**Background**

We sell robot-arm components from a catalogue to university labs, technical schools and small automation shops. Customers who build small arms can buy a servo, but have no compact gearing for the joint. We need a harmonic gear reducer that comes with its housing and output bearing, so that the arm bolts straight to it.

**Goals**

- Give 7.8 Nm continuously from a 100 W servo rated at 0.32 Nm and 3,000 rpm.
- Survive repeated starts and stops at 23 Nm, and a momentary 54 Nm.
- Turn the output at 40 rpm or more with the motor at 3,000 rpm.
- Carry a tilting moment of 41 Nm without a further bearing.
- Keep backlash at the output under 2 arcmin.
- Run 10,000 hours at rated torque with the input at 2,000 rpm.
- Allow a motor change without taking the output side apart.

**Constraints**

- Volume: 3,000 a year. Works cost: under €180.
- Length along the axis: 50 mm at most. Mass: 600 g at most.
- The arm has a 56 H7 bore, which the output end must pass through, and six M4 screws on a 65 mm circle.
- The motor adapter has a 38 H7 bore, six M4 screws on the same 65 mm circle, and a flat face to be sealed with a 48 x 2 mm O-ring.
- The motor shaft is 8 mm, with a 3 mm key to DIN 6885. Its bearings can locate what is fixed to it.
- The driven link centres on 11 mm and is held by six M4 screws on a 23 mm circle.
- Use is indoors, in any attitude. Grease must stay inside once the motor is fitted.
- Threads are ISO metric coarse.

## Design

## What the torque and speed ask for

At 3,000 rpm in, 40 rpm out allows a ratio of 75:1 at most. Rated torque from 0.32 Nm needs at least 7.8 / 0.32 = 24.4:1 before losses. Inside that window I weigh strain in the flexible rim against tooth size.

The rim must be lifted by roughly its pitch radius divided by the ratio. On an 18 mm pitch radius, 60:1 asks for about 0.3 mm. The servo then has to give 7.8 / 60 = 0.13 Nm before losses, so even half efficiency leaves it within its rating.

The hard cases are 54 Nm through every joint from the teeth to the driven link, 23 Nm as fatigue at the tooth roots, and 41 Nm of tilting on the bearing.

## Fitting it through a 56 mm bore

| Choice | Taken | Alternative | Why it loses |
|---|---|---|---|
| Ratio | 60:1 | 80:1 | 3,000 / 80 = 37.5 rpm, too slow; teeth finer than module 0.3 |
| | | 30:1 | Twice the lift, so twice the bending in the same rim |
| Flexible gear | Cup, bolted at an inner boss | Hat, bolted at an outer rim | M4 heads outside a 34 mm barrel reach 48 mm, leaving under 4 mm of housing wall, too thin for the bearing's M3 threads |
| Fixed teeth | Cut in the housing | Separate ring | The 38 mm pilot leaves 0.87 mm outside the tooth roots, with no room for a joint |
| Output bearing | Bought crossed roller unit | Two thin ball bearings | Two seats to grind and a preload to set |
| Wave generator | Rigid | With an Oldham coupling | More pieces and play; the pilot already centres the motor |

The inner ring of the bearing is the output flange, so no separate output shaft is needed. Along the axis, the cup's seat is at 12.5 mm from the output face, its mouth at 36 mm and the input hub's end at 41 mm.

A cup as long as its 34.3 mm barrel diameter would push the unit to 51.8 mm, over the limit. At 23.5 mm long the cup fits, but flares by about 0.9° where it is lifted (0.29 mm over some 18 mm). Its teeth therefore thin toward the mouth by 0.25° on each flank, to bear along their length.

## Teeth that leave no play

The cup has 120 teeth of module 0.3 and the housing has 122, so the cup falls back two teeth for each input turn. At module 0.3 the cup's teeth can be hobbed, which serves the cost aim.

The teeth are stubs with a 25° pressure angle, 0.42 mm high, in a 6 mm band. Lifted by 0.29 mm, they mesh 0.27 mm deep. Across the oval the tips clear by 0.31 mm. Round, they clear by 0.02 mm, so the housing slides over the cup at any angle.

The ring's gap is the lifted cup tooth plus 0.002 mm on each flank. That is 0.004 mm at an 18 mm radius, or 0.8 arcmin, and the tooth ends still press. This needs cup, housing and cam to be gauged and matched, so they aren't freely interchangeable. A tighter match would load the wave bearing.

## A cup that bends but holds 54 Nm

- **Rim:** 0.34 mm under the teeth. Bending it oval gives 206,000 × 3 × 0.29 / 17.1² × 0.17 = 104 MPa, before the tooth roots raise it.
- **Barrel:** 0.2 mm. Shear at 54 Nm is 54,000 / (2π × 17.05² × 0.2) = 148 MPa.
- **Diaphragm:** thins from 0.25 to 0.15 mm outward. Shear peaks where the boss fillet ends: 54,000 / (2π × 12.3² × 0.236) = 241 MPa, against some 600 MPa at shear yield. Bending by the flare comes on top; the fatigue stress of both at 23 Nm is still to be worked out.
- **Tooth roots:** wide gaps with 0.11 mm fillets. I estimate 540 MPa at 23 Nm, against a fatigue limit near 640 MPa. That has to be tested.

The cup is 42CrMo4, toughened to 42 HRC before cutting. A quench afterwards could distort a 0.2 mm wall.

Six M4 screws clamp the cup's boss to the output flange. At 7.8 kN each, friction holds 6 × 7,800 × 0.15 × 8.5 mm = 60 Nm on degreased faces. Three heavy coiled pins stand behind that joint: 3 × 2,750 N × 7.6 mm = 63 Nm in shear.

## The oval and its drive

The cam is 25.67 x 24.49 mm across its axes. It springs a bought flexible ball bearing oval, and that bearing slides into the cup with 0.01 mm of play. Hub, cover disc and oval are one piece, so the key drives the oval directly. A screwed retainer clamps the inner race against the disc.

Two M3 threads in the disc let the wave generator be drawn out from the motor side. It can then be fixed to a new motor's shaft with its two set screws and eased back in.

## Carrying the arm

For the bearing I take a catalogue static rating of 6.1 kN. The tilting moment acts as 2 × 41,000 / 35 = 2.3 kN, a factor of 2.6. Eight M3 screws on 49 mm hold the outer ring to the housing; the worst sees 4 × 41,000 / (8 × 49) = 418 N. Output torque doesn't pass through the outer ring.

Making this bearing would mean hardening and grinding raceways for 3,000 units a year. Buying it preloaded, greased and sealed serves the cost aim.

## Pieces and how they are made

| Piece | Material | Process | What that asks of the shape |
|---|---|---|---|
| Housing | Ductile iron | Turned from bar, drilled, teeth broached | Teeth open into a 38 mm cavity, so the broach runs clear |
| Flexspline (cup) | 42CrMo4 | Turned, seat ground, hobbed | A 2 mm ramp behind the teeth |
| Clamp plate | C45 | Turned and drilled | Round, with through holes |
| Wave cam | 42CrMo4 | Turned; oval finish-milled with the bore; keyway broached | Keyway runs right through |
| Bearing retainer | DC01 sheet | Laser cut | Flat |
| Bearings, pins, screws, O-rings | – | Bought | Standard sizes |

An aluminium housing would be lighter but would need a separate hard tooth ring, for which there is no room. The 600 g limit allows iron.

## Grease, cables and assembly

A lip seal runs on the output flange's 30 mm journal. O-rings close the housing spigot, the bearing's split and the centre bore, and the flange's threads are blind. A groove in the housing takes the adapter's 48 x 2 mm O-ring. The motor shaft fills the centre, so cables pass outside; the unit has none of its own.

1. Set the cup on the degreased output flange, centre it with the clamp plate, drive the pins and tighten the screws. The screw heads overlap the pins and keep them in.
2. Grease the teeth, lower the housing over the round cup and fit the eight bearing screws.
3. Press the wave bearing on a matched cam and screw on the retainer.
4. Turn the wave generator as it enters the cup, then run the unit in slowly.

## Check against the brief

- **7.8 Nm from 0.32 Nm:** met for the servo, with 0.13 Nm needed before losses; the gear's endurance at that torque is to be tested.
- **23 Nm, repeated:** to be tested. The tooth roots have little in hand above this, so first samples need a life test.
- **54 Nm, momentary:** the cup joint holds 60 Nm by friction, and its pins alone 63 Nm; the teeth are to be tested. The customer's six M4 screws at the driven link need 54,000 / (11.5 × 6 × 0.15) = 5.2 kN each, more than class 8.8 gives (about 4.4 kN), so the catalogue must ask for at least 10.9 (about 6.5 kN).
- **40 rpm:** met, 50 rpm.
- **41 Nm tilting:** met, on the bearing rating taken.
- **Backlash under 2 arcmin:** to be tested; 0.8 arcmin by the tooth gap.
- **10,000 hours:** to be tested.
- **Motor change:** met, from the input side.
- **Length and mass:** met, 41 mm of 50 mm and 520 g of 600 g.
- **Interfaces and threads:** the 56, 38 and 11 mm fits, screw circles and threads are as asked. Still open: the heads of the arm's screws sit on the flange's motor side, so the adapter needs pockets for them. The buyer must confirm these, or the flange must change.
- **Grease:** sealing to be tested. The input side is open until the motor is fitted, and then relies on the adapter's O-ring and the motor's own shaft seal. The buyer has to be asked whether the motor has one; if not, the adapter needs a lip seal.
- **€180:** not costed. The hobbed cup teeth, the bought bearing unit and the teeth cut in the housing serve it, but quotes for 3,000 a year are needed before release.

Two further points remain open. The rigid wave generator relies on a true-running motor shaft; the runout it can bear must be worked out and agreed with the buyer. The last 2 mm of the housing's teeth have only 0.87 mm of iron outside their roots, and less at the end chamfer. Its stress at 54 Nm must be calculated, and the teeth kept within the flange if it is too weak.

design.py (build123d, millimetres) builds the pieces and their assembly, and ends with product, the parts list, where each made piece names the folder of its shop programs. Its other words: bodies: what moves as one, the first standing still; joins: how the copies of a body hold; joints: a tree, each at 0 in the pose drawn; flexible: thin and springy; couples: gears, screws, belts and cables; order: each copy with the way it comes from, and how far; show: about six seconds of the product at work; stands: false if it is held, hung or bolted down; mounted: what a wall, door or bench holds; bends: pressed aside as the other moves; part_of: the larger machine; yearly: how many are made in a year; spec: the ratings, loads, sizes and flows of such a product.

FILE: design.py
"""Housed cup-type strain wave reducer, size 14. Each piece's z runs from the output end toward the input end."""

from math import acos, atan2, cos, degrees, hypot, pi, radians, sin, sqrt, tan

from build123d import *


EDGE = 0.3  # chamfer on edges, bores and spigots
FINE_EDGE = 0.15  # chamfer on threads, seams and the face groove
RIM_EDGE = 0.5  # chamfer on the outer rims
CORNER = 0.5  # radius in turned inside corners
DRILL_POINT = 118
PITCH = {2.5: 0.45, 3: 0.5, 4: 0.7}  # ISO coarse threads
CLEARANCE = {2.5: 2.9, 3: 3.4, 4: 4.5}  # ISO 273 medium holes
CAP_HEAD = {2.5: (4.5, 2), 3: (5.5, 2.5), 4: (7, 3)}  # ISO 4762 head and key
O_RING_CORD, O_GLAND, O_GROOVE_W = 1, 0.8, 1.3  # each ring is drawn free, and is squeezed 20% in its seat
HOUSING_O_RING, RACE_O_RING, PLATE_O_RING = 40, 42, 9  # their bores

MODULE = 0.3
CUP_TEETH = 120
RING_TEETH = CUP_TEETH + 2
RATIO = CUP_TEETH / (RING_TEETH - CUP_TEETH)
PRESSURE_ANGLE, HOB_DEDENDUM = 25, 1.25
WAVE = 0.29  # how far the cup's rim is lifted on the long axis, and falls on the short one, in the plane of the balls
TOOTH_W, TOOTH_H, RIM_T = 6, 0.42, 0.34  # the cup's teeth and the rim under them
THINNING, ROOT_FILLET = 0.12, 0.11  # wide, rounded gaps keep the roots' bending stress low; the ring's teeth are as much thicker
LEAD_ANGLE = 0.25  # on each flank: the cup's teeth thin toward its mouth, so they bear along their length when it flares
FLANK_PLAY = 0.002  # on each flank at mid-band; the teeth's ends still press, so there is no backlash; cup, housing and cam are gauged and matched to it
TIP_RELIEF, TIP_RELIEF_H = 0.06, 0.08  # on each flank of the ring, so the tips pass clear up to the momentary torque
TIP_CLEAR, ROOT_CLEAR = 0.02, 0.12  # the round cup slides into the ring at any angle; the ring's roots clear the lifted tips

# Housing, from the face that the bearing is screwed to
BARREL_D, BARREL_L, BARREL_LEAD = 56, 10.5, 0.8  # h7 pilot for the robot's link
FLANGE_D, FLANGE_T = 73, 7
PILOT_D, PILOT_H, PILOT_FILLET = 38, 2, 0.3  # h7 pilot for the motor adapter
PILOT_PLAY = 0.015  # both pilots are turned to the middle of h7
FLANGE_PCD, FLANGE_HOLES, FLANGE_M, FLANGE_SINK = 65, 6, 4, 0.4  # six plain and six tapped, all countersunk at both ends
FACE_GROOVE_D, FACE_GROOVE_W, FACE_GROOVE_DEPTH = 47, 2.7, 1.5  # for the adapter's O-ring 48 x 2
SPIGOT_D, SPIGOT_L, SPIGOT_PLAY = 42, 3, 0.02
CAVITY_D = 38
O_GROOVE_D, O_GROOVE_AT = SPIGOT_D - 2 * O_GLAND, 0.9
FLANGE_FRONT = BARREL_L + FLANGE_T
HOUSING_L = FLANGE_FRONT + PILOT_H

# Crossed roller bearing: the catalogue unit for size 14 cup reducers, sold preloaded, greased, sealed and closed by its four screws
RACE_D = 55
SEAL_HALF_L, HOUSING_HALF_L = 5.5, 6.5
RACE_PCD, RACE_M = 49, 3
LONG_SCREWS, SHORT_SCREWS = 8, 4  # the long ones reach the housing, the short ones close the bearing
LONG_SCREW_L, SHORT_SCREW_L = 18, 10
HOUSING_THREAD_L = 7
ROLLER_PCD, ROLLERS, ROLLER_D, ROLLER_L = 35, 20, 4, 3.8
RACE_GAP = 1  # between the lands of the inner and outer ring
RELIEF_W, RELIEF_DEPTH = O_GLAND, 0.3  # grinding relief at the root of each vee; the outer one runs on as an O-ring's seat
SPACER_D, SPACER_T, SPACER_WEB, POCKET_D = 3.7, 1.39, 0.8, 2  # 0.02 of play between each two rollers, 0.4 in all
SEAL_D, SEAL_W, SEAL_GRIP = 38, 4, 0.2  # shaft seal 30 x 38 x 4 with its DIN 3760 press allowance
SEAL_BOSS_D, SEAL_BOSS_H = 42, 2.5
RECESS_DEPTH = SPIGOT_L + EDGE
ROLLER_R = ROLLER_PCD / 2
VEE = ROLLER_D / sqrt(2)  # from the roller's centre to the root of a vee
INNER_LAND_R, OUTER_LAND_R = ROLLER_R - RACE_GAP / 2, ROLLER_R + RACE_GAP / 2
VEE_MOUTH = VEE - RACE_GAP / 2  # half the vee's width at the land
LONG_ANGLES = [360 / LONG_SCREWS * (k + 0.5) for k in range(LONG_SCREWS)]
SHORT_ANGLES = [360 / SHORT_SCREWS * k for k in range(SHORT_SCREWS)]

# Output flange, the inner ring of that bearing, from the output face
JOURNAL_D, JOURNAL_L, JOURNAL_LEAD = 30, 6.7, 0.8
OUTPUT_L, DISH_D = 13.5, 26
CENTRE_D = 11  # H7 centring bore for the driven link
OUTPUT_PCD, OUTPUT_HOLES, OUTPUT_M, OUTPUT_THREAD_L = 23, 6, 4, 8
CUP_PCD, CUP_SCREWS, CUP_M, CUP_SCREW_L, CUP_THREAD_L = 17, 6, 4, 10, 6
PIN_PCD, PINS, PIN_D, PIN_L, PIN_WALL = 15.2, 3, 2.5, 8, 0.55  # ISO 8748 heavy coiled pins
PIN_DEPTH, PIN_SUNK, PIN_GUIDE_D = 3.3, 3, 2.8  # they are driven through the clamp plate, and the screws' heads shut them in
CUP_SCREW_TURN = 180 / CUP_SCREWS

# Flexspline, from the face of its boss
CUP_WALL, CUP_CORNER = 0.2, 0.8
DIAPHRAGM_T, DIAPHRAGM_RIM_T = 0.25, 0.15  # it thins outward, for an even stress in bending and in torsion
BOSS_D, BOSS_T, BOSS_FILLET = 23, 2.4, 0.8
BAND_RAMP, TOOTH_END = 2, 0.15  # the teeth run out into the barrel, and are chamfered at the mouth
MOUTH_LEAD, MOUTH_LEAD_L = 0.12, 0.4  # with the race's chamfer, a lead-in of 0.42 for the oval's lift
PLATE_D, PLATE_T, PLATE_ROUND, PLATE_SPIGOT_L, PLATE_PLAY = 24.5, 3, 0.8, 6, 0.01
PLATE_HOLE_D = 4.3  # ISO 273 fine
PLATE_GROOVE_D, PLATE_GROOVE_AT = CENTRE_D - 2 * O_GLAND, 3.3

# Wave generator, from the inner end of the bearing's seat
WAVE_BORE, WAVE_D, WAVE_W, WAVE_OUTER_W = 25.07, 33.896, 6.35, 6.095  # size 14 flexible bearing
WAVE_GRIP, WAVE_SLIP = 0.01, 0.01  # a light press on the cam, which takes up the balls' play, and a slide in the cup
WAVE_NIP = 0.1  # the cam is this much shorter than the inner race, so the retainer clamps the race
WAVE_RACE_T, WAVE_EDGE, BALLS, BALL_D, GROOVE_R = 0.8, 0.3, 21, 3.175, 1.65
CAGE_W, CAGE_TOP, CAGE_PRONG, CAGE_PLAY = 2, 2.8, 0.8, 0.1
DISC_D, DISC_T, DISC_EDGE = 27.5, 1, 0.2
HUB_D, HUB_H, HUB_FILLET = 13, 4, 0.4
TAIL_D, TAIL_L = HUB_D, 6.25
SHAFT_D, KEY_W, KEY_ACROSS = 8, 3, 9.4  # H7 bore with a DIN 6885 keyway for the motor shaft
SET_M, SET_L, SET_ANGLES = 2.5, 2.5, (90, 180)  # from the keyway; flush with the hub when they bear on the shaft
PULL_PCD, PULL_HOLES, PULL_M, PULL_ANGLE = 18.5, 2, 3, -35  # for drawing the wave generator out
RETAINER_D, RETAINER_T, RETAINER_PLAY = DISC_D, 1.52, 0.4
RETAINER_PCD, RETAINER_SCREWS, RETAINER_M, RETAINER_SCREW_L, RETAINER_THREAD_L = 20, 4, 2.5, 5, 4.2
OVAL_ANGLE = PULL_ANGLE + 90  # the long axis, from the keyway
RETAINER_TURN = OVAL_ANGLE + 180 / RETAINER_SCREWS
CAM_R = (WAVE_BORE + WAVE_GRIP) / 2
CAM_LIFT = WAVE + WAVE_SLIP / 2  # it makes up for the slide
BALL_R = (WAVE_BORE + WAVE_D) / 4  # the balls' circle
DISC_TOP = WAVE_W + DISC_T
HUB_END = DISC_TOP + HUB_H
SET_AT = DISC_TOP + HUB_H / 2

# The gearing's radii, and what the hob needs
CUP_BORE = WAVE_D + WAVE_SLIP
CUP_ROOT_R = CUP_BORE / 2 + RIM_T
CUP_TIP_R = CUP_ROOT_R + TOOTH_H
RING_TIP_R, RING_ROOT_R = CUP_TIP_R + TIP_CLEAR, CUP_TIP_R + WAVE + ROOT_CLEAR
SHIFT = CUP_ROOT_R / MODULE + HOB_DEDENDUM - CUP_TEETH / 2
LEAD = tan(radians(LEAD_ANGLE))
RAMP_THINNING = THINNING - 2 * LEAD * (TOOTH_W / 2 + BAND_RAMP)  # at the foot of the ramp; THINNING holds at mid-band

# Stations along the axis, from the output face
SEAL_HALF_AT = 4.5
CUP_AT = 12.5
ROLLER_AT = SEAL_HALF_AT + SEAL_HALF_L
HOUSING_AT = ROLLER_AT + HOUSING_HALF_L
RIM_AT = HOUSING_AT + HOUSING_L
WAVE_AT = RIM_AT - WAVE_W
CUP_L = RIM_AT - CUP_AT

LEAN = degrees(atan2((FLANGE_D - RACE_D) / 2, HOUSING_AT + BARREL_L - SEAL_HALF_AT))
RACE_TURN = 45
KEY_TURN = -50
WAVE_TURN = KEY_TURN + OVAL_ANGLE
OUTPUT_TURN = -WAVE_TURN / RATIO


def polar(radius, angle):
    return radius * cos(radians(angle)), radius * sin(radians(angle))


def tap_drill(m):
    return m - PITCH[m]


def drill_depth(m, thread_l):
    """A blind hole's full diameter goes two pitches past its thread."""
    return thread_l + 2 * PITCH[m]


def half_tooth(r, thinning):
    """Half the thickness of the cup's involute tooth, along the circle of radius r."""
    pitch_r, pressure = MODULE * CUP_TEETH / 2, radians(PRESSURE_ANGLE)
    thickness = MODULE * (pi / 2 + 2 * SHIFT * tan(pressure)) - thinning
    roll = acos(pitch_r * cos(pressure) / r)
    return r * (thickness / (2 * pitch_r) + tan(pressure) - pressure - tan(roll) + roll)


def cup_gap():
    """One gap between the cup's teeth at the foot of the ramp, on +X and open past the tips."""
    flank = [polar(r, 180 / CUP_TEETH - degrees(half_tooth(r, RAMP_THINNING) / r)) for r in (CUP_ROOT_R, CUP_ROOT_R + TOOTH_H / 2, CUP_TIP_R + TOOTH_H / 4)]
    other = [(x, -y) for x, y in flank]
    with BuildSketch() as gap:
        with BuildLine():
            ThreePointArc(*flank)
            Line(flank[-1], other[-1])
            ThreePointArc(*other)
            Line(other[0], flank[0])
        make_face()
        fillet(corners_at(gap, flank[0], other[0]), ROOT_FILLET)
    return gap.sketch


def ring_flanks():
    """Five points on each flank of the circular spline, in order round it, with a gap on +X: the cup's lifted tooth at mid-band, eased off toward the ring's tips."""
    knee = RING_TIP_R + TIP_RELIEF_H

    def half_gap(r):
        return half_tooth(r - WAVE, THINNING) + FLANK_PLAY + TIP_RELIEF * (max(knee - r, 0) / TIP_RELIEF_H) ** 2

    radii = RING_TIP_R, (RING_TIP_R + knee) / 2, knee, (knee + RING_ROOT_R) / 2, RING_ROOT_R
    return [[polar(r, 360 * k / RING_TEETH - way * degrees(half_gap(r) / r)) for r in radii[::way]] for k in range(RING_TEETH) for way in (1, -1)]


def ring_gap():
    """One gap of the circular spline, on +X and open past the tips; each flank is two arcs."""
    rising, falling = ring_flanks()[:2]
    with BuildSketch() as gap:
        with BuildLine():
            for flank in (rising, falling):
                ThreePointArc(*flank[:3])
                ThreePointArc(*flank[2:])
            Line(rising[-1], falling[0])
            Polyline(falling[-1], (RING_TIP_R - TOOTH_H, 0), rising[0])
        make_face()
    return gap.sketch


def corners_at(sketch, *points):
    return [v for v in sketch.vertices() if any(abs(v.X - x) + abs(v.Y - y) < 1e-6 for x, y in points)]


def drilled(d, depth, m=0, thread_l=0):
    """The room of a drilled hole below z = 0 with a chamfered mouth, tapped M m over thread_l."""
    r, mouth_r = d / 2, max(d, m) / 2
    thread_end = [(r, -thread_l), (mouth_r, -thread_l)] if m else []
    tip = depth + r / tan(radians(DRILL_POINT / 2))
    with BuildPart() as room:
        with BuildSketch(Plane.XZ):
            Polygon((0, 0), (0, -tip), (r, -depth), *thread_end, (mouth_r, -FINE_EDGE), (mouth_r + FINE_EDGE, 0), align=None)
        revolve(axis=Axis.Z)
    return room.part


def blind_thread(m, length):
    return drilled(tap_drill(m), drill_depth(m, length), m, length)


def make_housing():
    """Flanged housing with the circular spline cut in its mouth."""
    barrel, flange, pilot, cavity = (BARREL_D - PILOT_PLAY) / 2, FLANGE_D / 2, (PILOT_D - PILOT_PLAY) / 2, CAVITY_D / 2
    spigot, o_root = (SPIGOT_D - SPIGOT_PLAY) / 2, O_GROOVE_D / 2
    groove_in, groove_out, groove_floor = FACE_GROOVE_D / 2, FACE_GROOVE_D / 2 + FACE_GROOVE_W, FLANGE_FRONT - FACE_GROOVE_DEPTH
    teeth_at, o_far = HOUSING_L - TOOTH_W, -O_GROOVE_AT - O_GROOVE_W
    thread, gap = blind_thread(RACE_M, HOUSING_THREAD_L), ring_gap()
    with BuildPart() as cut:
        extrude(gap, amount=TOOTH_W, dir=(0, 0, 1))
    with BuildPart() as housing:
        with BuildSketch(Plane.XZ) as section:
            Polygon(
                (cavity, -SPIGOT_L), (spigot, -SPIGOT_L), (spigot, o_far), (o_root, o_far), (o_root, -O_GROOVE_AT), (spigot, -O_GROOVE_AT),
                (spigot, 0), (barrel, 0), (barrel, BARREL_L), (flange, BARREL_L), (flange, FLANGE_FRONT),
                (groove_out, FLANGE_FRONT), (groove_out, groove_floor), (groove_in, groove_floor), (groove_in, FLANGE_FRONT),
                (pilot, FLANGE_FRONT), (pilot, HOUSING_L), (RING_TIP_R, HOUSING_L), (RING_TIP_R, teeth_at), (cavity, teeth_at), align=None)
            chamfer(corners_at(section, (flange, BARREL_L), (flange, FLANGE_FRONT)), RIM_EDGE)
            chamfer(corners_at(section, (cavity, -SPIGOT_L), (spigot, -SPIGOT_L), (pilot, HOUSING_L), (RING_TIP_R, teeth_at)), EDGE)
            chamfer(corners_at(section, (barrel, 0)), BARREL_LEAD)
            chamfer(corners_at(section, (groove_in, FLANGE_FRONT), (groove_out, FLANGE_FRONT)), FINE_EDGE)
            fillet(corners_at(section, (cavity, teeth_at)), CORNER)
            fillet(corners_at(section, (pilot, FLANGE_FRONT)), PILOT_FILLET)
        revolve(axis=Axis.Z)
        with Locations((0, 0, FLANGE_FRONT), Plane.XY.offset(BARREL_L).reverse()):
            with PolarLocations(FLANGE_PCD / 2, FLANGE_HOLES):
                CounterSinkHole(FLANGE_M / 2, FLANGE_M / 2 + FLANGE_SINK, FLANGE_T, 90)
            with PolarLocations(FLANGE_PCD / 2, FLANGE_HOLES, 180 / FLANGE_HOLES):
                CounterSinkHole(CLEARANCE[FLANGE_M] / 2, CLEARANCE[FLANGE_M] / 2 + FLANGE_SINK, FLANGE_T, 90)
        with Locations(Plane.XY.reverse()), PolarLocations(RACE_PCD / 2, LONG_SCREWS, LONG_ANGLES[0]):
            add(thread, mode=Mode.SUBTRACT)
        with Locations((0, 0, teeth_at)), PolarLocations(0, RING_TEETH):
            add(cut.part, mode=Mode.SUBTRACT)
    return housing.part


def diaphragm_back():
    """The corners of the diaphragm's outer face, at the boss and at the barrel."""
    return (BOSS_D / 2, BOSS_T - DIAPHRAGM_T), (CUP_BORE / 2 + CUP_WALL, BOSS_T - DIAPHRAGM_RIM_T)


def make_flexspline():
    """The toothed cup, round as it is made; the wave generator springs its rim oval, and so lifts its teeth into the ring's on the long axis."""
    centre, boss, bore = CENTRE_D / 2, BOSS_D / 2, CUP_BORE / 2
    barrel, band_at = bore + CUP_WALL, CUP_L - TOOTH_W
    at_boss, at_barrel = diaphragm_back()
    gap = cup_gap()
    with BuildPart() as cut:
        for hand in (1, -1):
            extrude(gap, amount=BAND_RAMP + TOOTH_W + EDGE, dir=(0, hand * LEAD, 1))
    with BuildPart() as cup:
        with BuildSketch(Plane.XZ) as section:
            Polygon((centre, 0), (boss, 0), at_boss, at_barrel, (barrel, band_at - BAND_RAMP), (CUP_TIP_R, band_at), (CUP_TIP_R, CUP_L),
                    (bore + MOUTH_LEAD, CUP_L), (bore, CUP_L - MOUTH_LEAD_L), (bore, BOSS_T), (centre, BOSS_T), align=None)
            fillet(corners_at(section, at_boss), BOSS_FILLET)
            fillet(corners_at(section, at_barrel), CUP_CORNER + CUP_WALL)
            fillet(corners_at(section, (bore, BOSS_T)), CUP_CORNER)
            chamfer(corners_at(section, (centre, 0), (centre, BOSS_T), (boss, 0)), EDGE)
            chamfer(corners_at(section, (CUP_TIP_R, CUP_L)), TOOTH_END)
        revolve(axis=Axis.Z)
        with PolarLocations(CUP_PCD / 2, CUP_SCREWS, CUP_SCREW_TURN):
            Hole(CLEARANCE[CUP_M] / 2)
        with Locations((0, 0, BOSS_T)), PolarLocations(PIN_PCD / 2, PINS):
            CounterSinkHole(PIN_D / 2, PIN_D / 2 + FINE_EDGE, BOSS_T, 90)
        with Locations((0, 0, band_at - BAND_RAMP)), PolarLocations(0, CUP_TEETH, 180 / CUP_TEETH):
            add(cut.part, mode=Mode.SUBTRACT)
    return cup.part


def make_clamp_plate():
    """Clamps the cup's boss, centres it on the output flange and seals the bore; its rim is rounded toward the diaphragm."""
    rim, spigot = PLATE_D / 2, (CENTRE_D - PLATE_PLAY) / 2
    o_root, o_near, o_far = PLATE_GROOVE_D / 2, -PLATE_GROOVE_AT, -PLATE_GROOVE_AT - O_GROOVE_W
    with BuildPart() as plate:
        with BuildSketch(Plane.XZ) as section:
            Polygon((0, -PLATE_SPIGOT_L), (spigot, -PLATE_SPIGOT_L), (spigot, o_far), (o_root, o_far), (o_root, o_near), (spigot, o_near),
                    (spigot, 0), (rim, 0), (rim, PLATE_T), (0, PLATE_T), align=None)
            chamfer(corners_at(section, (spigot, -PLATE_SPIGOT_L), (rim, PLATE_T)), EDGE)
            fillet(corners_at(section, (rim, 0)), PLATE_ROUND)
        revolve(axis=Axis.Z)
        with PolarLocations(CUP_PCD / 2, CUP_SCREWS, CUP_SCREW_TURN):
            Hole(PLATE_HOLE_D / 2)
        with PolarLocations(PIN_PCD / 2, PINS):
            Hole(PIN_GUIDE_D / 2)
    return plate.part


def make_wave_cam():
    """Hub, cover disc and oval cam in one, with the keyway on +X."""
    bore, tail, disc, hub = SHAFT_D / 2, TAIL_D / 2, DISC_D / 2, HUB_D / 2
    thread = blind_thread(RETAINER_M, RETAINER_THREAD_L)
    with BuildPart() as cam:
        with BuildSketch(Plane.XY.offset(WAVE_NIP)):
            # Finish-milled and graded by its long axis, as the grinder does only rounds and flats
            Ellipse(CAM_R + CAM_LIFT, CAM_R - CAM_LIFT, rotation=OVAL_ANGLE)
        extrude(amount=WAVE_W - WAVE_NIP)
        chamfer(cam.faces().sort_by(Axis.Z)[0].edges(), EDGE)
        with BuildSketch(Plane.XZ) as section:
            Polygon((0, -TAIL_L), (tail, -TAIL_L), (tail, WAVE_W), (disc, WAVE_W), (disc, DISC_TOP), (hub, DISC_TOP), (hub, HUB_END), (0, HUB_END), align=None)
            chamfer(corners_at(section, (tail, -TAIL_L), (hub, HUB_END)), EDGE)
            chamfer(corners_at(section, (disc, DISC_TOP)), DISC_EDGE)
            fillet(corners_at(section, (hub, DISC_TOP)), HUB_FILLET)
        revolve(axis=Axis.Z)
        with Locations((0, 0, HUB_END), Plane.XY.offset(-TAIL_L).reverse()):
            CounterSinkHole(bore, bore + EDGE, HUB_END + TAIL_L, 90)
        with BuildSketch(Plane.XY.offset(-TAIL_L)):
            Rectangle(KEY_ACROSS - bore, KEY_W, align=(Align.MIN, Align.CENTER))
        extrude(amount=HUB_END + TAIL_L, mode=Mode.SUBTRACT)
        with Locations((0, 0, DISC_TOP)), PolarLocations(PULL_PCD / 2, PULL_HOLES, PULL_ANGLE):
            CounterSinkHole(PULL_M / 2, PULL_M / 2 + FINE_EDGE, DISC_TOP, 90)
        with Locations(*[Pos(*polar(RETAINER_PCD / 2, RETAINER_TURN + 360 * k / RETAINER_SCREWS), WAVE_NIP) * Rot(180, 0, 0) for k in range(RETAINER_SCREWS)]):
            add(thread, mode=Mode.SUBTRACT)
        with Locations(*[Rot(0, 0, angle) * Pos(0, 0, SET_AT) * Rot(0, 90, 0) for angle in SET_ANGLES]):
            Cylinder(SET_M / 2, HUB_D, align=(Align.CENTER, Align.CENTER, Align.MIN), mode=Mode.SUBTRACT)
    return cam.part


def make_bearing_retainer():
    """Clamps the wave bearing's inner race against the cam's disc."""
    with BuildPart() as retainer:
        with BuildSketch():
            Circle(RETAINER_D / 2)
            Circle((TAIL_D + RETAINER_PLAY) / 2, mode=Mode.SUBTRACT)
            with PolarLocations(RETAINER_PCD / 2, RETAINER_SCREWS):
                Circle(CLEARANCE[RETAINER_M] / 2, mode=Mode.SUBTRACT)
        extrude(amount=RETAINER_T)
    return retainer.part


# Bought parts


def race_section(seat_r, way, width, lift=0):
    """One thin race of the flexible bearing, about its middle plane; way is +1 if the balls lie outside it."""
    with BuildSketch(Plane.XZ.shift_origin((lift, 0, 0))) as section:
        with Locations((seat_r + way * WAVE_RACE_T / 2, 0)):
            Rectangle(WAVE_RACE_T, width)
        chamfer(corners_at(section, (seat_r, -width / 2), (seat_r, width / 2)), WAVE_EDGE)
        with Locations((BALL_R + way * (GROOVE_R - BALL_D / 2), 0)):
            Circle(GROOVE_R, mode=Mode.SUBTRACT)
    return section.sketch


def make_wave_inner_race():
    """Oval, as it sits on the cam."""
    section = race_section(WAVE_BORE / 2, 1, WAVE_W, CAM_LIFT)
    with BuildPart() as race:
        with BuildLine() as track:
            EllipticalCenterArc((0, 0), BALL_R + CAM_LIFT, BALL_R - CAM_LIFT, start_angle=0, arc_size=360)
        sweep(section, track.line, is_frenet=True)
    return race.part


def make_wave_outer_race():
    """Round like the cup that it turns with; the balls spring both oval."""
    section = race_section(WAVE_D / 2, -1, WAVE_OUTER_W)
    with BuildPart() as race:
        revolve(section, Axis.Z)
    return race.part


def make_wave_ball():
    with BuildPart() as ball:
        Sphere(BALL_D / 2)
    return ball.part


def make_wave_cage():
    """Nylon crown cage, with its closed back toward the input."""
    with BuildPart() as cage:
        with BuildSketch(Plane.XY.offset(-CAGE_PRONG)):
            Circle(BALL_R + CAGE_W / 2)
            Circle(BALL_R - CAGE_W / 2, mode=Mode.SUBTRACT)
        extrude(amount=CAGE_PRONG + CAGE_TOP)
        with PolarLocations(BALL_R, BALLS):
            Cylinder((BALL_D + CAGE_PLAY) / 2, 2 * CAGE_W, rotation=(0, 90, 0), mode=Mode.SUBTRACT)
    return cage.part


def outer_vee(joint, way):
    """Half of the outer raceway, from the land to the joint face; way is +1 if the metal lies above that face."""
    relief_r = RACE_O_RING / 2 + O_RING_CORD
    shoulder = joint + way * RELIEF_W / 2
    return [(OUTER_LAND_R, joint + way * VEE_MOUTH), (ROLLER_R + VEE - RELIEF_W / 2, shoulder), (relief_r, shoulder), (relief_r, joint)]


def make_seal_race():
    """The half of the bearing's outer ring that holds the lip seal, from the face under the screw heads; its cone centres it on the rollers."""
    rim, boss, seat, floor = RACE_D / 2, SEAL_BOSS_D / 2, SEAL_D / 2, SEAL_W - SEAL_BOSS_H
    with BuildPart() as race:
        with BuildSketch(Plane.XZ) as section:
            Polygon((seat, -SEAL_BOSS_H), (boss, -SEAL_BOSS_H), (boss, 0), (rim, 0), (rim, SEAL_HALF_L),
                    *outer_vee(SEAL_HALF_L, -1)[::-1], (OUTER_LAND_R, floor), (seat, floor), align=None)
            chamfer(corners_at(section, (seat, -SEAL_BOSS_H), (boss, -SEAL_BOSS_H), (rim, 0)), EDGE)
            chamfer(corners_at(section, (rim, SEAL_HALF_L)), FINE_EDGE)
            fillet(corners_at(section, (boss, 0)), CORNER)
        revolve(axis=Axis.Z)
        with Locations(*[polar(RACE_PCD / 2, angle) for angle in LONG_ANGLES + SHORT_ANGLES]):
            Hole(CLEARANCE[RACE_M] / 2)
    return race.part


def make_housing_race():
    """The half of the bearing's outer ring that sits on the housing's spigot, from the joint face."""
    rim, recess, floor = RACE_D / 2, SPIGOT_D / 2, HOUSING_HALF_L - RECESS_DEPTH
    with BuildPart() as race:
        with BuildSketch(Plane.XZ) as section:
            Polygon(*outer_vee(0, 1), (rim, 0), (rim, HOUSING_HALF_L), (recess, HOUSING_HALF_L), (recess, floor), (OUTER_LAND_R, floor), align=None)
            chamfer(corners_at(section, (rim, HOUSING_HALF_L), (recess, HOUSING_HALF_L)), EDGE)
            chamfer(corners_at(section, (rim, 0)), FINE_EDGE)
            fillet(corners_at(section, (recess, floor)), CORNER)
        revolve(axis=Axis.Z)
        with PolarLocations(RACE_PCD / 2, LONG_SCREWS, LONG_ANGLES[0]):
            Hole(CLEARANCE[RACE_M] / 2)
        with PolarLocations(RACE_PCD / 2, SHORT_SCREWS):
            Hole(RACE_M / 2)
    return race.part


def inner_vee():
    """The inner raceway with its relief, from the output side to the cup side."""
    side = [(INNER_LAND_R, VEE_MOUTH), (ROLLER_R - VEE + RELIEF_W / 2, RELIEF_W / 2), (ROLLER_R - VEE - RELIEF_DEPTH, RELIEF_W / 2)]
    return [(r, ROLLER_AT - z) for r, z in side] + [(r, ROLLER_AT + z) for r, z in side[::-1]]


def make_output_flange():
    """Inner ring of the crossed roller bearing, hardened and ground on its raceway and seal track; the driven link bolts to its face."""
    bore, journal, dish = CENTRE_D / 2, JOURNAL_D / 2, DISH_D / 2
    link_thread, cup_thread = blind_thread(OUTPUT_M, OUTPUT_THREAD_L), blind_thread(CUP_M, CUP_THREAD_L)
    pin_hole = drilled(PIN_D, PIN_DEPTH)
    with BuildPart() as flange:
        with BuildSketch(Plane.XZ) as section:
            Polygon((bore, 0), (journal - EDGE, 0), (journal, JOURNAL_LEAD), (journal, JOURNAL_L), (INNER_LAND_R, JOURNAL_L), *inner_vee(),
                    (INNER_LAND_R, OUTPUT_L), (dish + OUTPUT_L - CUP_AT, OUTPUT_L), (dish, CUP_AT), (bore, CUP_AT), align=None)
            chamfer(corners_at(section, (bore, 0), (bore, CUP_AT), (INNER_LAND_R, JOURNAL_L), (INNER_LAND_R, OUTPUT_L)), EDGE)
            fillet(corners_at(section, (journal, JOURNAL_L)), CORNER)
        revolve(axis=Axis.Z)
        with Locations(Plane.XY.reverse()), PolarLocations(OUTPUT_PCD / 2, OUTPUT_HOLES):
            add(link_thread, mode=Mode.SUBTRACT)
        with Locations((0, 0, CUP_AT)):
            with PolarLocations(CUP_PCD / 2, CUP_SCREWS, CUP_SCREW_TURN):
                add(cup_thread, mode=Mode.SUBTRACT)
            with PolarLocations(PIN_PCD / 2, PINS):
                add(pin_hole, mode=Mode.SUBTRACT)
    return flange.part


def make_roller_spacer():
    """It lies flat on both its rollers, and a pocket in each face holds grease."""
    half = [(0, SPACER_WEB / 2), (POCKET_D / 2 - 0.2, SPACER_WEB / 2), (POCKET_D / 2, SPACER_T / 2), (SPACER_D / 2, SPACER_T / 2)]
    with BuildPart() as spacer:
        with BuildSketch(Plane.XZ):
            Polygon(*[(r, -z) for r, z in half], *half[::-1], align=None)
        revolve(axis=Axis.Z)
    return spacer.part


def make_roller():
    with BuildPart() as roller:
        Cylinder(ROLLER_D / 2, ROLLER_L)
        chamfer(roller.edges().filter_by(GeomType.CIRCLE), 0.2)
    return roller.part


def make_lip_seal():
    """Rubber-covered case with a dust lip and a spring-loaded lip toward the grease."""
    shaft, case = JOURNAL_D / 2, (SEAL_D + SEAL_GRIP) / 2
    with BuildPart() as seal:
        with BuildSketch(Plane.XZ):
            Polygon((shaft + 0.1, 0), (case, 0), (case, SEAL_W - 0.5), (case - 0.2, SEAL_W), (case - 1, SEAL_W), (case - 1, 1), (shaft + 1.3, 1),
                    (shaft + 1.3, 3.6), (shaft + 0.6, 3.6), (shaft - 0.15, 2.8), (shaft + 0.6, 1), align=None)
            with Locations((shaft + 1.5, 2.8)):
                Circle(0.55)
        revolve(axis=Axis.Z)
    return seal.part


def make_o_ring(bore):
    with BuildPart() as ring:
        Torus((bore + O_RING_CORD) / 2, O_RING_CORD / 2)
    return ring.part


def make_spring_pin():
    with BuildPart() as pin:
        Cylinder(PIN_D / 2, PIN_L, align=(Align.CENTER, Align.CENTER, Align.MIN))
        chamfer(pin.edges().filter_by(GeomType.CIRCLE), PIN_D / 10)
        Hole(PIN_D / 2 - PIN_WALL)
    return pin.part


def make_cap_screw(m, length):
    head_d, key = CAP_HEAD[m]
    with BuildPart() as screw:
        with BuildSketch(Plane.XZ) as section:
            Polygon((0, -length), (m / 2, -length), (m / 2, 0), (head_d / 2, 0), (head_d / 2, m), (0, m), align=None)
            chamfer(corners_at(section, (m / 2, -length)), 0.12 * m)
            fillet(corners_at(section, (head_d / 2, m)), 0.15 * m)
        revolve(axis=Axis.Z)
        with BuildSketch(Plane.XY.offset(m)):
            RegularPolygon(key / 2, 6, major_radius=False)
        extrude(amount=-0.55 * m, mode=Mode.SUBTRACT)
    return screw.part


def make_set_screw():
    with BuildPart() as screw:
        Cylinder(SET_M / 2, SET_L, align=(Align.CENTER, Align.CENTER, Align.MAX))
        chamfer(screw.edges().sort_by(Axis.Z)[0], 0.12 * SET_M)
        with BuildSketch():
            RegularPolygon(SET_M / 4, 6, major_radius=False)
        extrude(amount=-0.4 * SET_L, mode=Mode.SUBTRACT)
    return screw.part


# Places
LIFT = RACE_D / 2 * cos(radians(LEAN)) - (SEAL_HALF_AT + EDGE) * sin(radians(LEAN))
UNIT = Pos(0, 0, LIFT) * Rot(0, LEAN - 90, 0)
RACE = UNIT * Rot(0, 0, RACE_TURN)
OUTPUT = UNIT * Rot(0, 0, OUTPUT_TURN)
CAM = UNIT * Pos(0, 0, WAVE_AT) * Rot(0, 0, KEY_TURN)
OVAL = UNIT * Pos(0, 0, WAVE_AT + WAVE_W / 2) * Rot(0, 0, WAVE_TURN)
RETAINER = CAM * Pos(0, 0, -RETAINER_T) * Rot(0, 0, RETAINER_TURN)
FLIP = Rot(180, 0, 0)
ROLLER_STEP = 360 / ROLLERS


def around(pcd, count, z, start=0):
    return [Rot(0, 0, start + 360 * k / count) * Pos(pcd / 2, 0, z) for k in range(count)]


def roller_place(k):
    return UNIT * Rot(0, 0, k * ROLLER_STEP) * Pos(ROLLER_R, 0, ROLLER_AT) * Rot(0, -45 if k % 2 else 45, 0)


def spacer_place(k):
    lean = (-1) ** k * degrees(atan2(sin(radians(ROLLER_STEP / 2)), 1))
    return UNIT * Rot(0, 0, (k + 0.5) * ROLLER_STEP) * Pos(ROLLER_R, 0, ROLLER_AT) * Rot(90 + lean, 0, 0)


def ball_place(k):
    angle = 360 * k / BALLS
    x, y = polar(1, angle)
    return OVAL * Pos(*polar(1 / hypot(x / (BALL_R + CAM_LIFT), y / (BALL_R - CAM_LIFT)), angle))


if __name__ == "__main__":
    roller, spacer, ball, pin, set_screw = make_roller(), make_roller_spacer(), make_wave_ball(), make_spring_pin(), make_set_screw()
    long_screw, short_screw = make_cap_screw(RACE_M, LONG_SCREW_L), make_cap_screw(RACE_M, SHORT_SCREW_L)
    cup_screw, retainer_screw = make_cap_screw(CUP_M, CUP_SCREW_L), make_cap_screw(RETAINER_M, RETAINER_SCREW_L)
    assembly = Compound(children=[
        UNIT * Pos(0, 0, HOUSING_AT) * make_housing(),  # Housing-1
        UNIT * Pos(0, 0, HOUSING_AT - O_GROOVE_AT - O_GROOVE_W / 2) * make_o_ring(HOUSING_O_RING),  # Housing O-ring-1
        RACE * Pos(0, 0, ROLLER_AT) * make_housing_race(),  # Housing race-1
        UNIT * Pos(0, 0, ROLLER_AT) * make_o_ring(RACE_O_RING),  # Race O-ring-1
        RACE * Pos(0, 0, SEAL_HALF_AT) * make_seal_race(),  # Seal race-1
        UNIT * Pos(0, 0, SEAL_HALF_AT - SEAL_BOSS_H) * make_lip_seal(),  # Lip seal-1
        *[RACE * place * FLIP * long_screw for place in around(RACE_PCD, LONG_SCREWS, SEAL_HALF_AT, LONG_ANGLES[0])],  # Housing screw
        *[RACE * place * FLIP * short_screw for place in around(RACE_PCD, SHORT_SCREWS, SEAL_HALF_AT)],  # Race screw
        *[roller_place(k) * roller for k in range(ROLLERS)],  # Roller
        *[spacer_place(k) * spacer for k in range(ROLLERS)],  # Roller spacer
        OUTPUT * make_output_flange(),  # Output flange-1
        *[OUTPUT * place * pin for place in around(PIN_PCD, PINS, CUP_AT - PIN_SUNK)],  # Spring pin
        OUTPUT * Pos(0, 0, CUP_AT) * make_flexspline(),  # Flexspline-1
        OUTPUT * Pos(0, 0, CUP_AT + BOSS_T) * make_clamp_plate(),  # Clamp plate-1
        OUTPUT * Pos(0, 0, CUP_AT + BOSS_T - PLATE_GROOVE_AT - O_GROOVE_W / 2) * make_o_ring(PLATE_O_RING),  # Plate O-ring-1
        *[OUTPUT * place * cup_screw for place in around(CUP_PCD, CUP_SCREWS, CUP_AT + BOSS_T + PLATE_T, CUP_SCREW_TURN)],  # Cup screw
        CAM * make_wave_cam(),  # Wave cam-1
        OVAL * make_wave_inner_race(),  # Wave inner race-1
        *[ball_place(k) * ball for k in range(BALLS)],  # Wave ball
        OVAL * make_wave_cage(),  # Wave cage-1
        OVAL * make_wave_outer_race(),  # Wave outer race-1
        RETAINER * make_bearing_retainer(),  # Bearing retainer-1
        *[RETAINER * place * FLIP * retainer_screw for place in around(RETAINER_PCD, RETAINER_SCREWS, 0)],  # Retainer screw
        *[CAM * Rot(0, 0, angle) * Pos(SHAFT_D / 2 + SET_L, 0, SET_AT) * Rot(0, 90, 0) * set_screw for angle in SET_ANGLES],  # Set screw
    ])


def copies(name, count):
    return [f"{name}-{k + 1}" for k in range(count)]


def point(z, r=0):
    return list((UNIT * Pos(r, 0, z)).position)


def way(radial, axial, angle=0):
    """A direction in the unit's own terms, at an angle round its axis."""
    return list((UNIT * Rot(0, 0, angle) * Pos(radial, 0, axial)).position - UNIT.position)


def tapped(m, pcd, count, from_z, to_z, start=0):
    places = [polar(pcd / 2, start + 360 * k / count) for k in range(count)]
    return [{"male": False, "d": m, "pitch": PITCH[m], "from": [x, y, from_z], "to": [x, y, to_z]} for x, y in places]


TO_INPUT, TO_OUTPUT = way(0, 1), way(0, -1)
BRIGHT = "#c8c9cd steel"  # bare and oiled
LOCKED = "with thread locker"
WAVE_BEARING = f"flexible ball bearing {WAVE_BORE} x {WAVE_D} x {WAVE_W}"
WAVE_BEARING_PARTS = ["Wave inner race-1", *copies("Wave ball", BALLS), "Wave cage-1", "Wave outer race-1"]
OUTPUT_BEARING = f"crossed roller bearing unit CSG-14, {CENTRE_D} x {RACE_D} x {HOUSING_AT:g}, preloaded and sealed"
OUTPUT_BEARING_PARTS = ["Seal race-1", "Housing race-1", "Output flange-1", "Race O-ring-1", "Lip seal-1", *copies("Race screw", SHORT_SCREWS),
                        *copies("Roller", ROLLERS), *copies("Roller spacer", ROLLERS)]

product = {
    "name": "Strain wave reducer, size 14",
    "yearly": 3000,
    "part_of": "robot joint with its servo motor",
    "stands": False,
    "mounted": ["Housing-1"],
    "pieces": {
        # Continuous-cast bar EN-GJS-700-2, pearlitic and 250 to 290 HB as sold, so it needs no heat treatment
        "Housing": {"folder": "housing", "material": "ductile iron", "finish": BRIGHT},
        "Flexspline": {"folder": "flexspline", "material": "alloy steel 42CrMo4", "finish": BRIGHT, "flexible": True},
        "Clamp plate": {"folder": "clamp_plate", "material": "steel C45", "finish": BRIGHT},
        "Wave cam": {"folder": "wave_cam", "material": "alloy steel 42CrMo4", "finish": BRIGHT},
        "Bearing retainer": {"folder": "bearing_retainer", "material": "steel DC01", "finish": BRIGHT},
        "Wave inner race": {"bought": WAVE_BEARING, "material": "bearing steel 100Cr6", "finish": BRIGHT},
        "Wave outer race": {"bought": WAVE_BEARING, "material": "bearing steel 100Cr6", "finish": BRIGHT, "flexible": True},
        "Wave ball": {"bought": WAVE_BEARING, "material": "bearing steel 100Cr6", "finish": BRIGHT},
        "Wave cage": {"bought": WAVE_BEARING, "material": "PA6-GF30", "finish": "white plastic"},
        "Seal race": {"bought": OUTPUT_BEARING, "material": "bearing steel 100Cr6", "finish": "blackened steel"},
        "Housing race": {"bought": OUTPUT_BEARING, "material": "bearing steel 100Cr6", "finish": "blackened steel",
                         "threads": tapped(RACE_M, RACE_PCD, SHORT_SCREWS, 0, HOUSING_HALF_L)},
        "Output flange": {"bought": OUTPUT_BEARING, "material": "bearing steel 100Cr6", "finish": BRIGHT,
                          "threads": tapped(OUTPUT_M, OUTPUT_PCD, OUTPUT_HOLES, 0, OUTPUT_THREAD_L)
                          + tapped(CUP_M, CUP_PCD, CUP_SCREWS, CUP_AT, CUP_AT - CUP_THREAD_L, CUP_SCREW_TURN)},
        "Roller": {"bought": OUTPUT_BEARING, "material": "bearing steel 100Cr6", "finish": BRIGHT},
        "Roller spacer": {"bought": OUTPUT_BEARING, "material": "acetal (POM)", "finish": "white plastic"},
        "Lip seal": {"bought": OUTPUT_BEARING, "material": "rubber NBR", "finish": "black rubber"},
        "Race O-ring": {"bought": OUTPUT_BEARING, "material": "rubber NBR", "finish": "black rubber"},
        "Race screw": {"bought": OUTPUT_BEARING, "material": "bolt steel 23MnB4", "finish": "blackened steel",
                       "threads": [{"male": True, "d": RACE_M, "pitch": PITCH[RACE_M], "from": [0, 0, 0], "to": [0, 0, -SHORT_SCREW_L]}]},
        "Housing O-ring": {"bought": f"ORING {HOUSING_O_RING}x{O_RING_CORD}", "material": "rubber NBR"},
        "Plate O-ring": {"bought": f"ORING {PLATE_O_RING}x{O_RING_CORD}", "material": "rubber NBR"},
        "Spring pin": {"bought": f"heavy coiled spring pin ISO 8748 {PIN_D} x {PIN_L}", "material": "spring steel", "finish": "blackened steel"},
        "Housing screw": {"bought": f"ISO4762 M{RACE_M}x{LONG_SCREW_L} 12.9 {LOCKED}", "finish": "blackened steel"},
        # Tightened to 5.3 N m (7.8 kN each) on degreased faces, they hold 60 N m by friction; the pins alone shear at 63 N m
        "Cup screw": {"bought": f"ISO4762 M{CUP_M}x{CUP_SCREW_L} 12.9 {LOCKED}", "finish": "blackened steel"},
        "Retainer screw": {"bought": f"ISO4762 M{RETAINER_M}x{RETAINER_SCREW_L} 12.9 {LOCKED}", "finish": "blackened steel"},
        "Set screw": {"bought": f"ISO4026 M{SET_M}x{SET_L} {LOCKED}", "finish": "blackened steel"},
    },
    # Rollers and spacers go round at half the flange's speed, balls and cage at under half the cam's; each is listed with its inner ring
    "bodies": {
        "housing": ["Housing-1"],
        "output": ["Output flange-1", "Flexspline-1", "Clamp plate-1", "Plate O-ring-1", "Wave outer race-1", *copies("Spring pin", PINS),
                   *copies("Cup screw", CUP_SCREWS), *copies("Roller", ROLLERS), *copies("Roller spacer", ROLLERS)],
        "wave generator": ["Wave cam-1", "Wave inner race-1", "Wave cage-1", "Bearing retainer-1", *copies("Wave ball", BALLS),
                           *copies("Retainer screw", RETAINER_SCREWS), *copies("Set screw", len(SET_ANGLES))],
    },
    "joins": [
        ["Wave inner race-1", "Wave cam-1", "press"],
        # The pins are 0.2 larger when free, and are drawn as their holes close them
        *[[pin, seat, "press"] for pin in copies("Spring pin", PINS) for seat in ("Output flange-1", "Flexspline-1")],
    ],
    "joints": [
        # In use the motor's shaft carries the wave generator and holds it along the axis; without a motor only the cup grips it
        {"name": "input", "type": "hinge", "on": "housing", "moves": "wave generator", "at": point(WAVE_AT + WAVE_W / 2), "axis": TO_INPUT},
        {"name": "output", "type": "hinge", "on": "housing", "moves": "output", "at": point(ROLLER_AT), "axis": TO_INPUT},
    ],
    "couples": [
        {"follows": "output", "drive": "input", "ratio": -1 / RATIO, "between": ["Flexspline-1", "Wave cam-1"]},
    ],
    # The balls bend the outer race and the cup oval, so the teeth mesh 0.27 deep on the long axis and part across it; both are drawn round
    "bends": [["Wave outer race-1", ball] for ball in copies("Wave ball", BALLS)],
    # The plate's spigot centres the cup before the pins go in. Teeth and cup are greased, and the wave generator is turned as it goes in
    "order": [
        {"put": OUTPUT_BEARING_PARTS},
        {"put": ["Flexspline-1"], "from": TO_INPUT, "travel": 10},
        {"group": "plate", "steps": [{"put": ["Clamp plate-1"]}, {"put": ["Plate O-ring-1"], "from": TO_OUTPUT, "travel": 5}]},
        {"put": ["@plate"], "from": TO_INPUT, "travel": 30},
        {"put": copies("Spring pin", PINS), "from": TO_INPUT, "travel": 30},
        {"put": copies("Cup screw", CUP_SCREWS), "from": TO_INPUT, "travel": 30},
        {"group": "housing", "steps": [{"put": ["Housing-1"]}, {"put": ["Housing O-ring-1"], "from": TO_OUTPUT, "travel": 5}]},
        {"put": ["@housing"], "from": TO_INPUT, "travel": 25},
        {"put": copies("Housing screw", LONG_SCREWS), "from": TO_OUTPUT, "travel": 25},
        {"group": "wave generator", "steps": [
            {"put": ["Wave cam-1"]},
            {"put": WAVE_BEARING_PARTS, "from": TO_OUTPUT, "travel": 15},
            {"put": ["Bearing retainer-1"], "from": TO_OUTPUT, "travel": 10},
            {"put": copies("Retainer screw", RETAINER_SCREWS), "from": TO_OUTPUT, "travel": 12},
            *[{"put": [f"Set screw-{k + 1}"], "from": way(1, 0, KEY_TURN + angle), "travel": 15} for k, angle in enumerate(SET_ANGLES)],
        ]},
        {"put": ["@wave generator"], "from": TO_INPUT, "travel": 20},
    ],
    "show": [{"move": {"input": 360}, "seconds": 2}, {"move": {"input": 180 * RATIO}, "seconds": 4, "steady": True}],
    "spec": {
        "grams": 520,
        "mates": [["Housing-1", f"PCD {FLANGE_PCD}"], ["Output flange-1", f"PCD {OUTPUT_PCD}"]],
        # 7.8 N m rated, from a 100 W servo of 0.32 N m
        "work": [{"drive": "input", "by": "motor", "out": "output", "travel": 360 / RATIO, "newtons": 7800, "rated": 320}],
        # 54 N m of momentary torque, and a tilting moment of 41 N m on the bearing
        "loads": [{"joint": "output", "newton_metres": 54}, {"on": "Output flange-1", "newtons": 41000 / ROLLER_AT, "way": way(-1, 0), "at": point(0)}],
    },
}
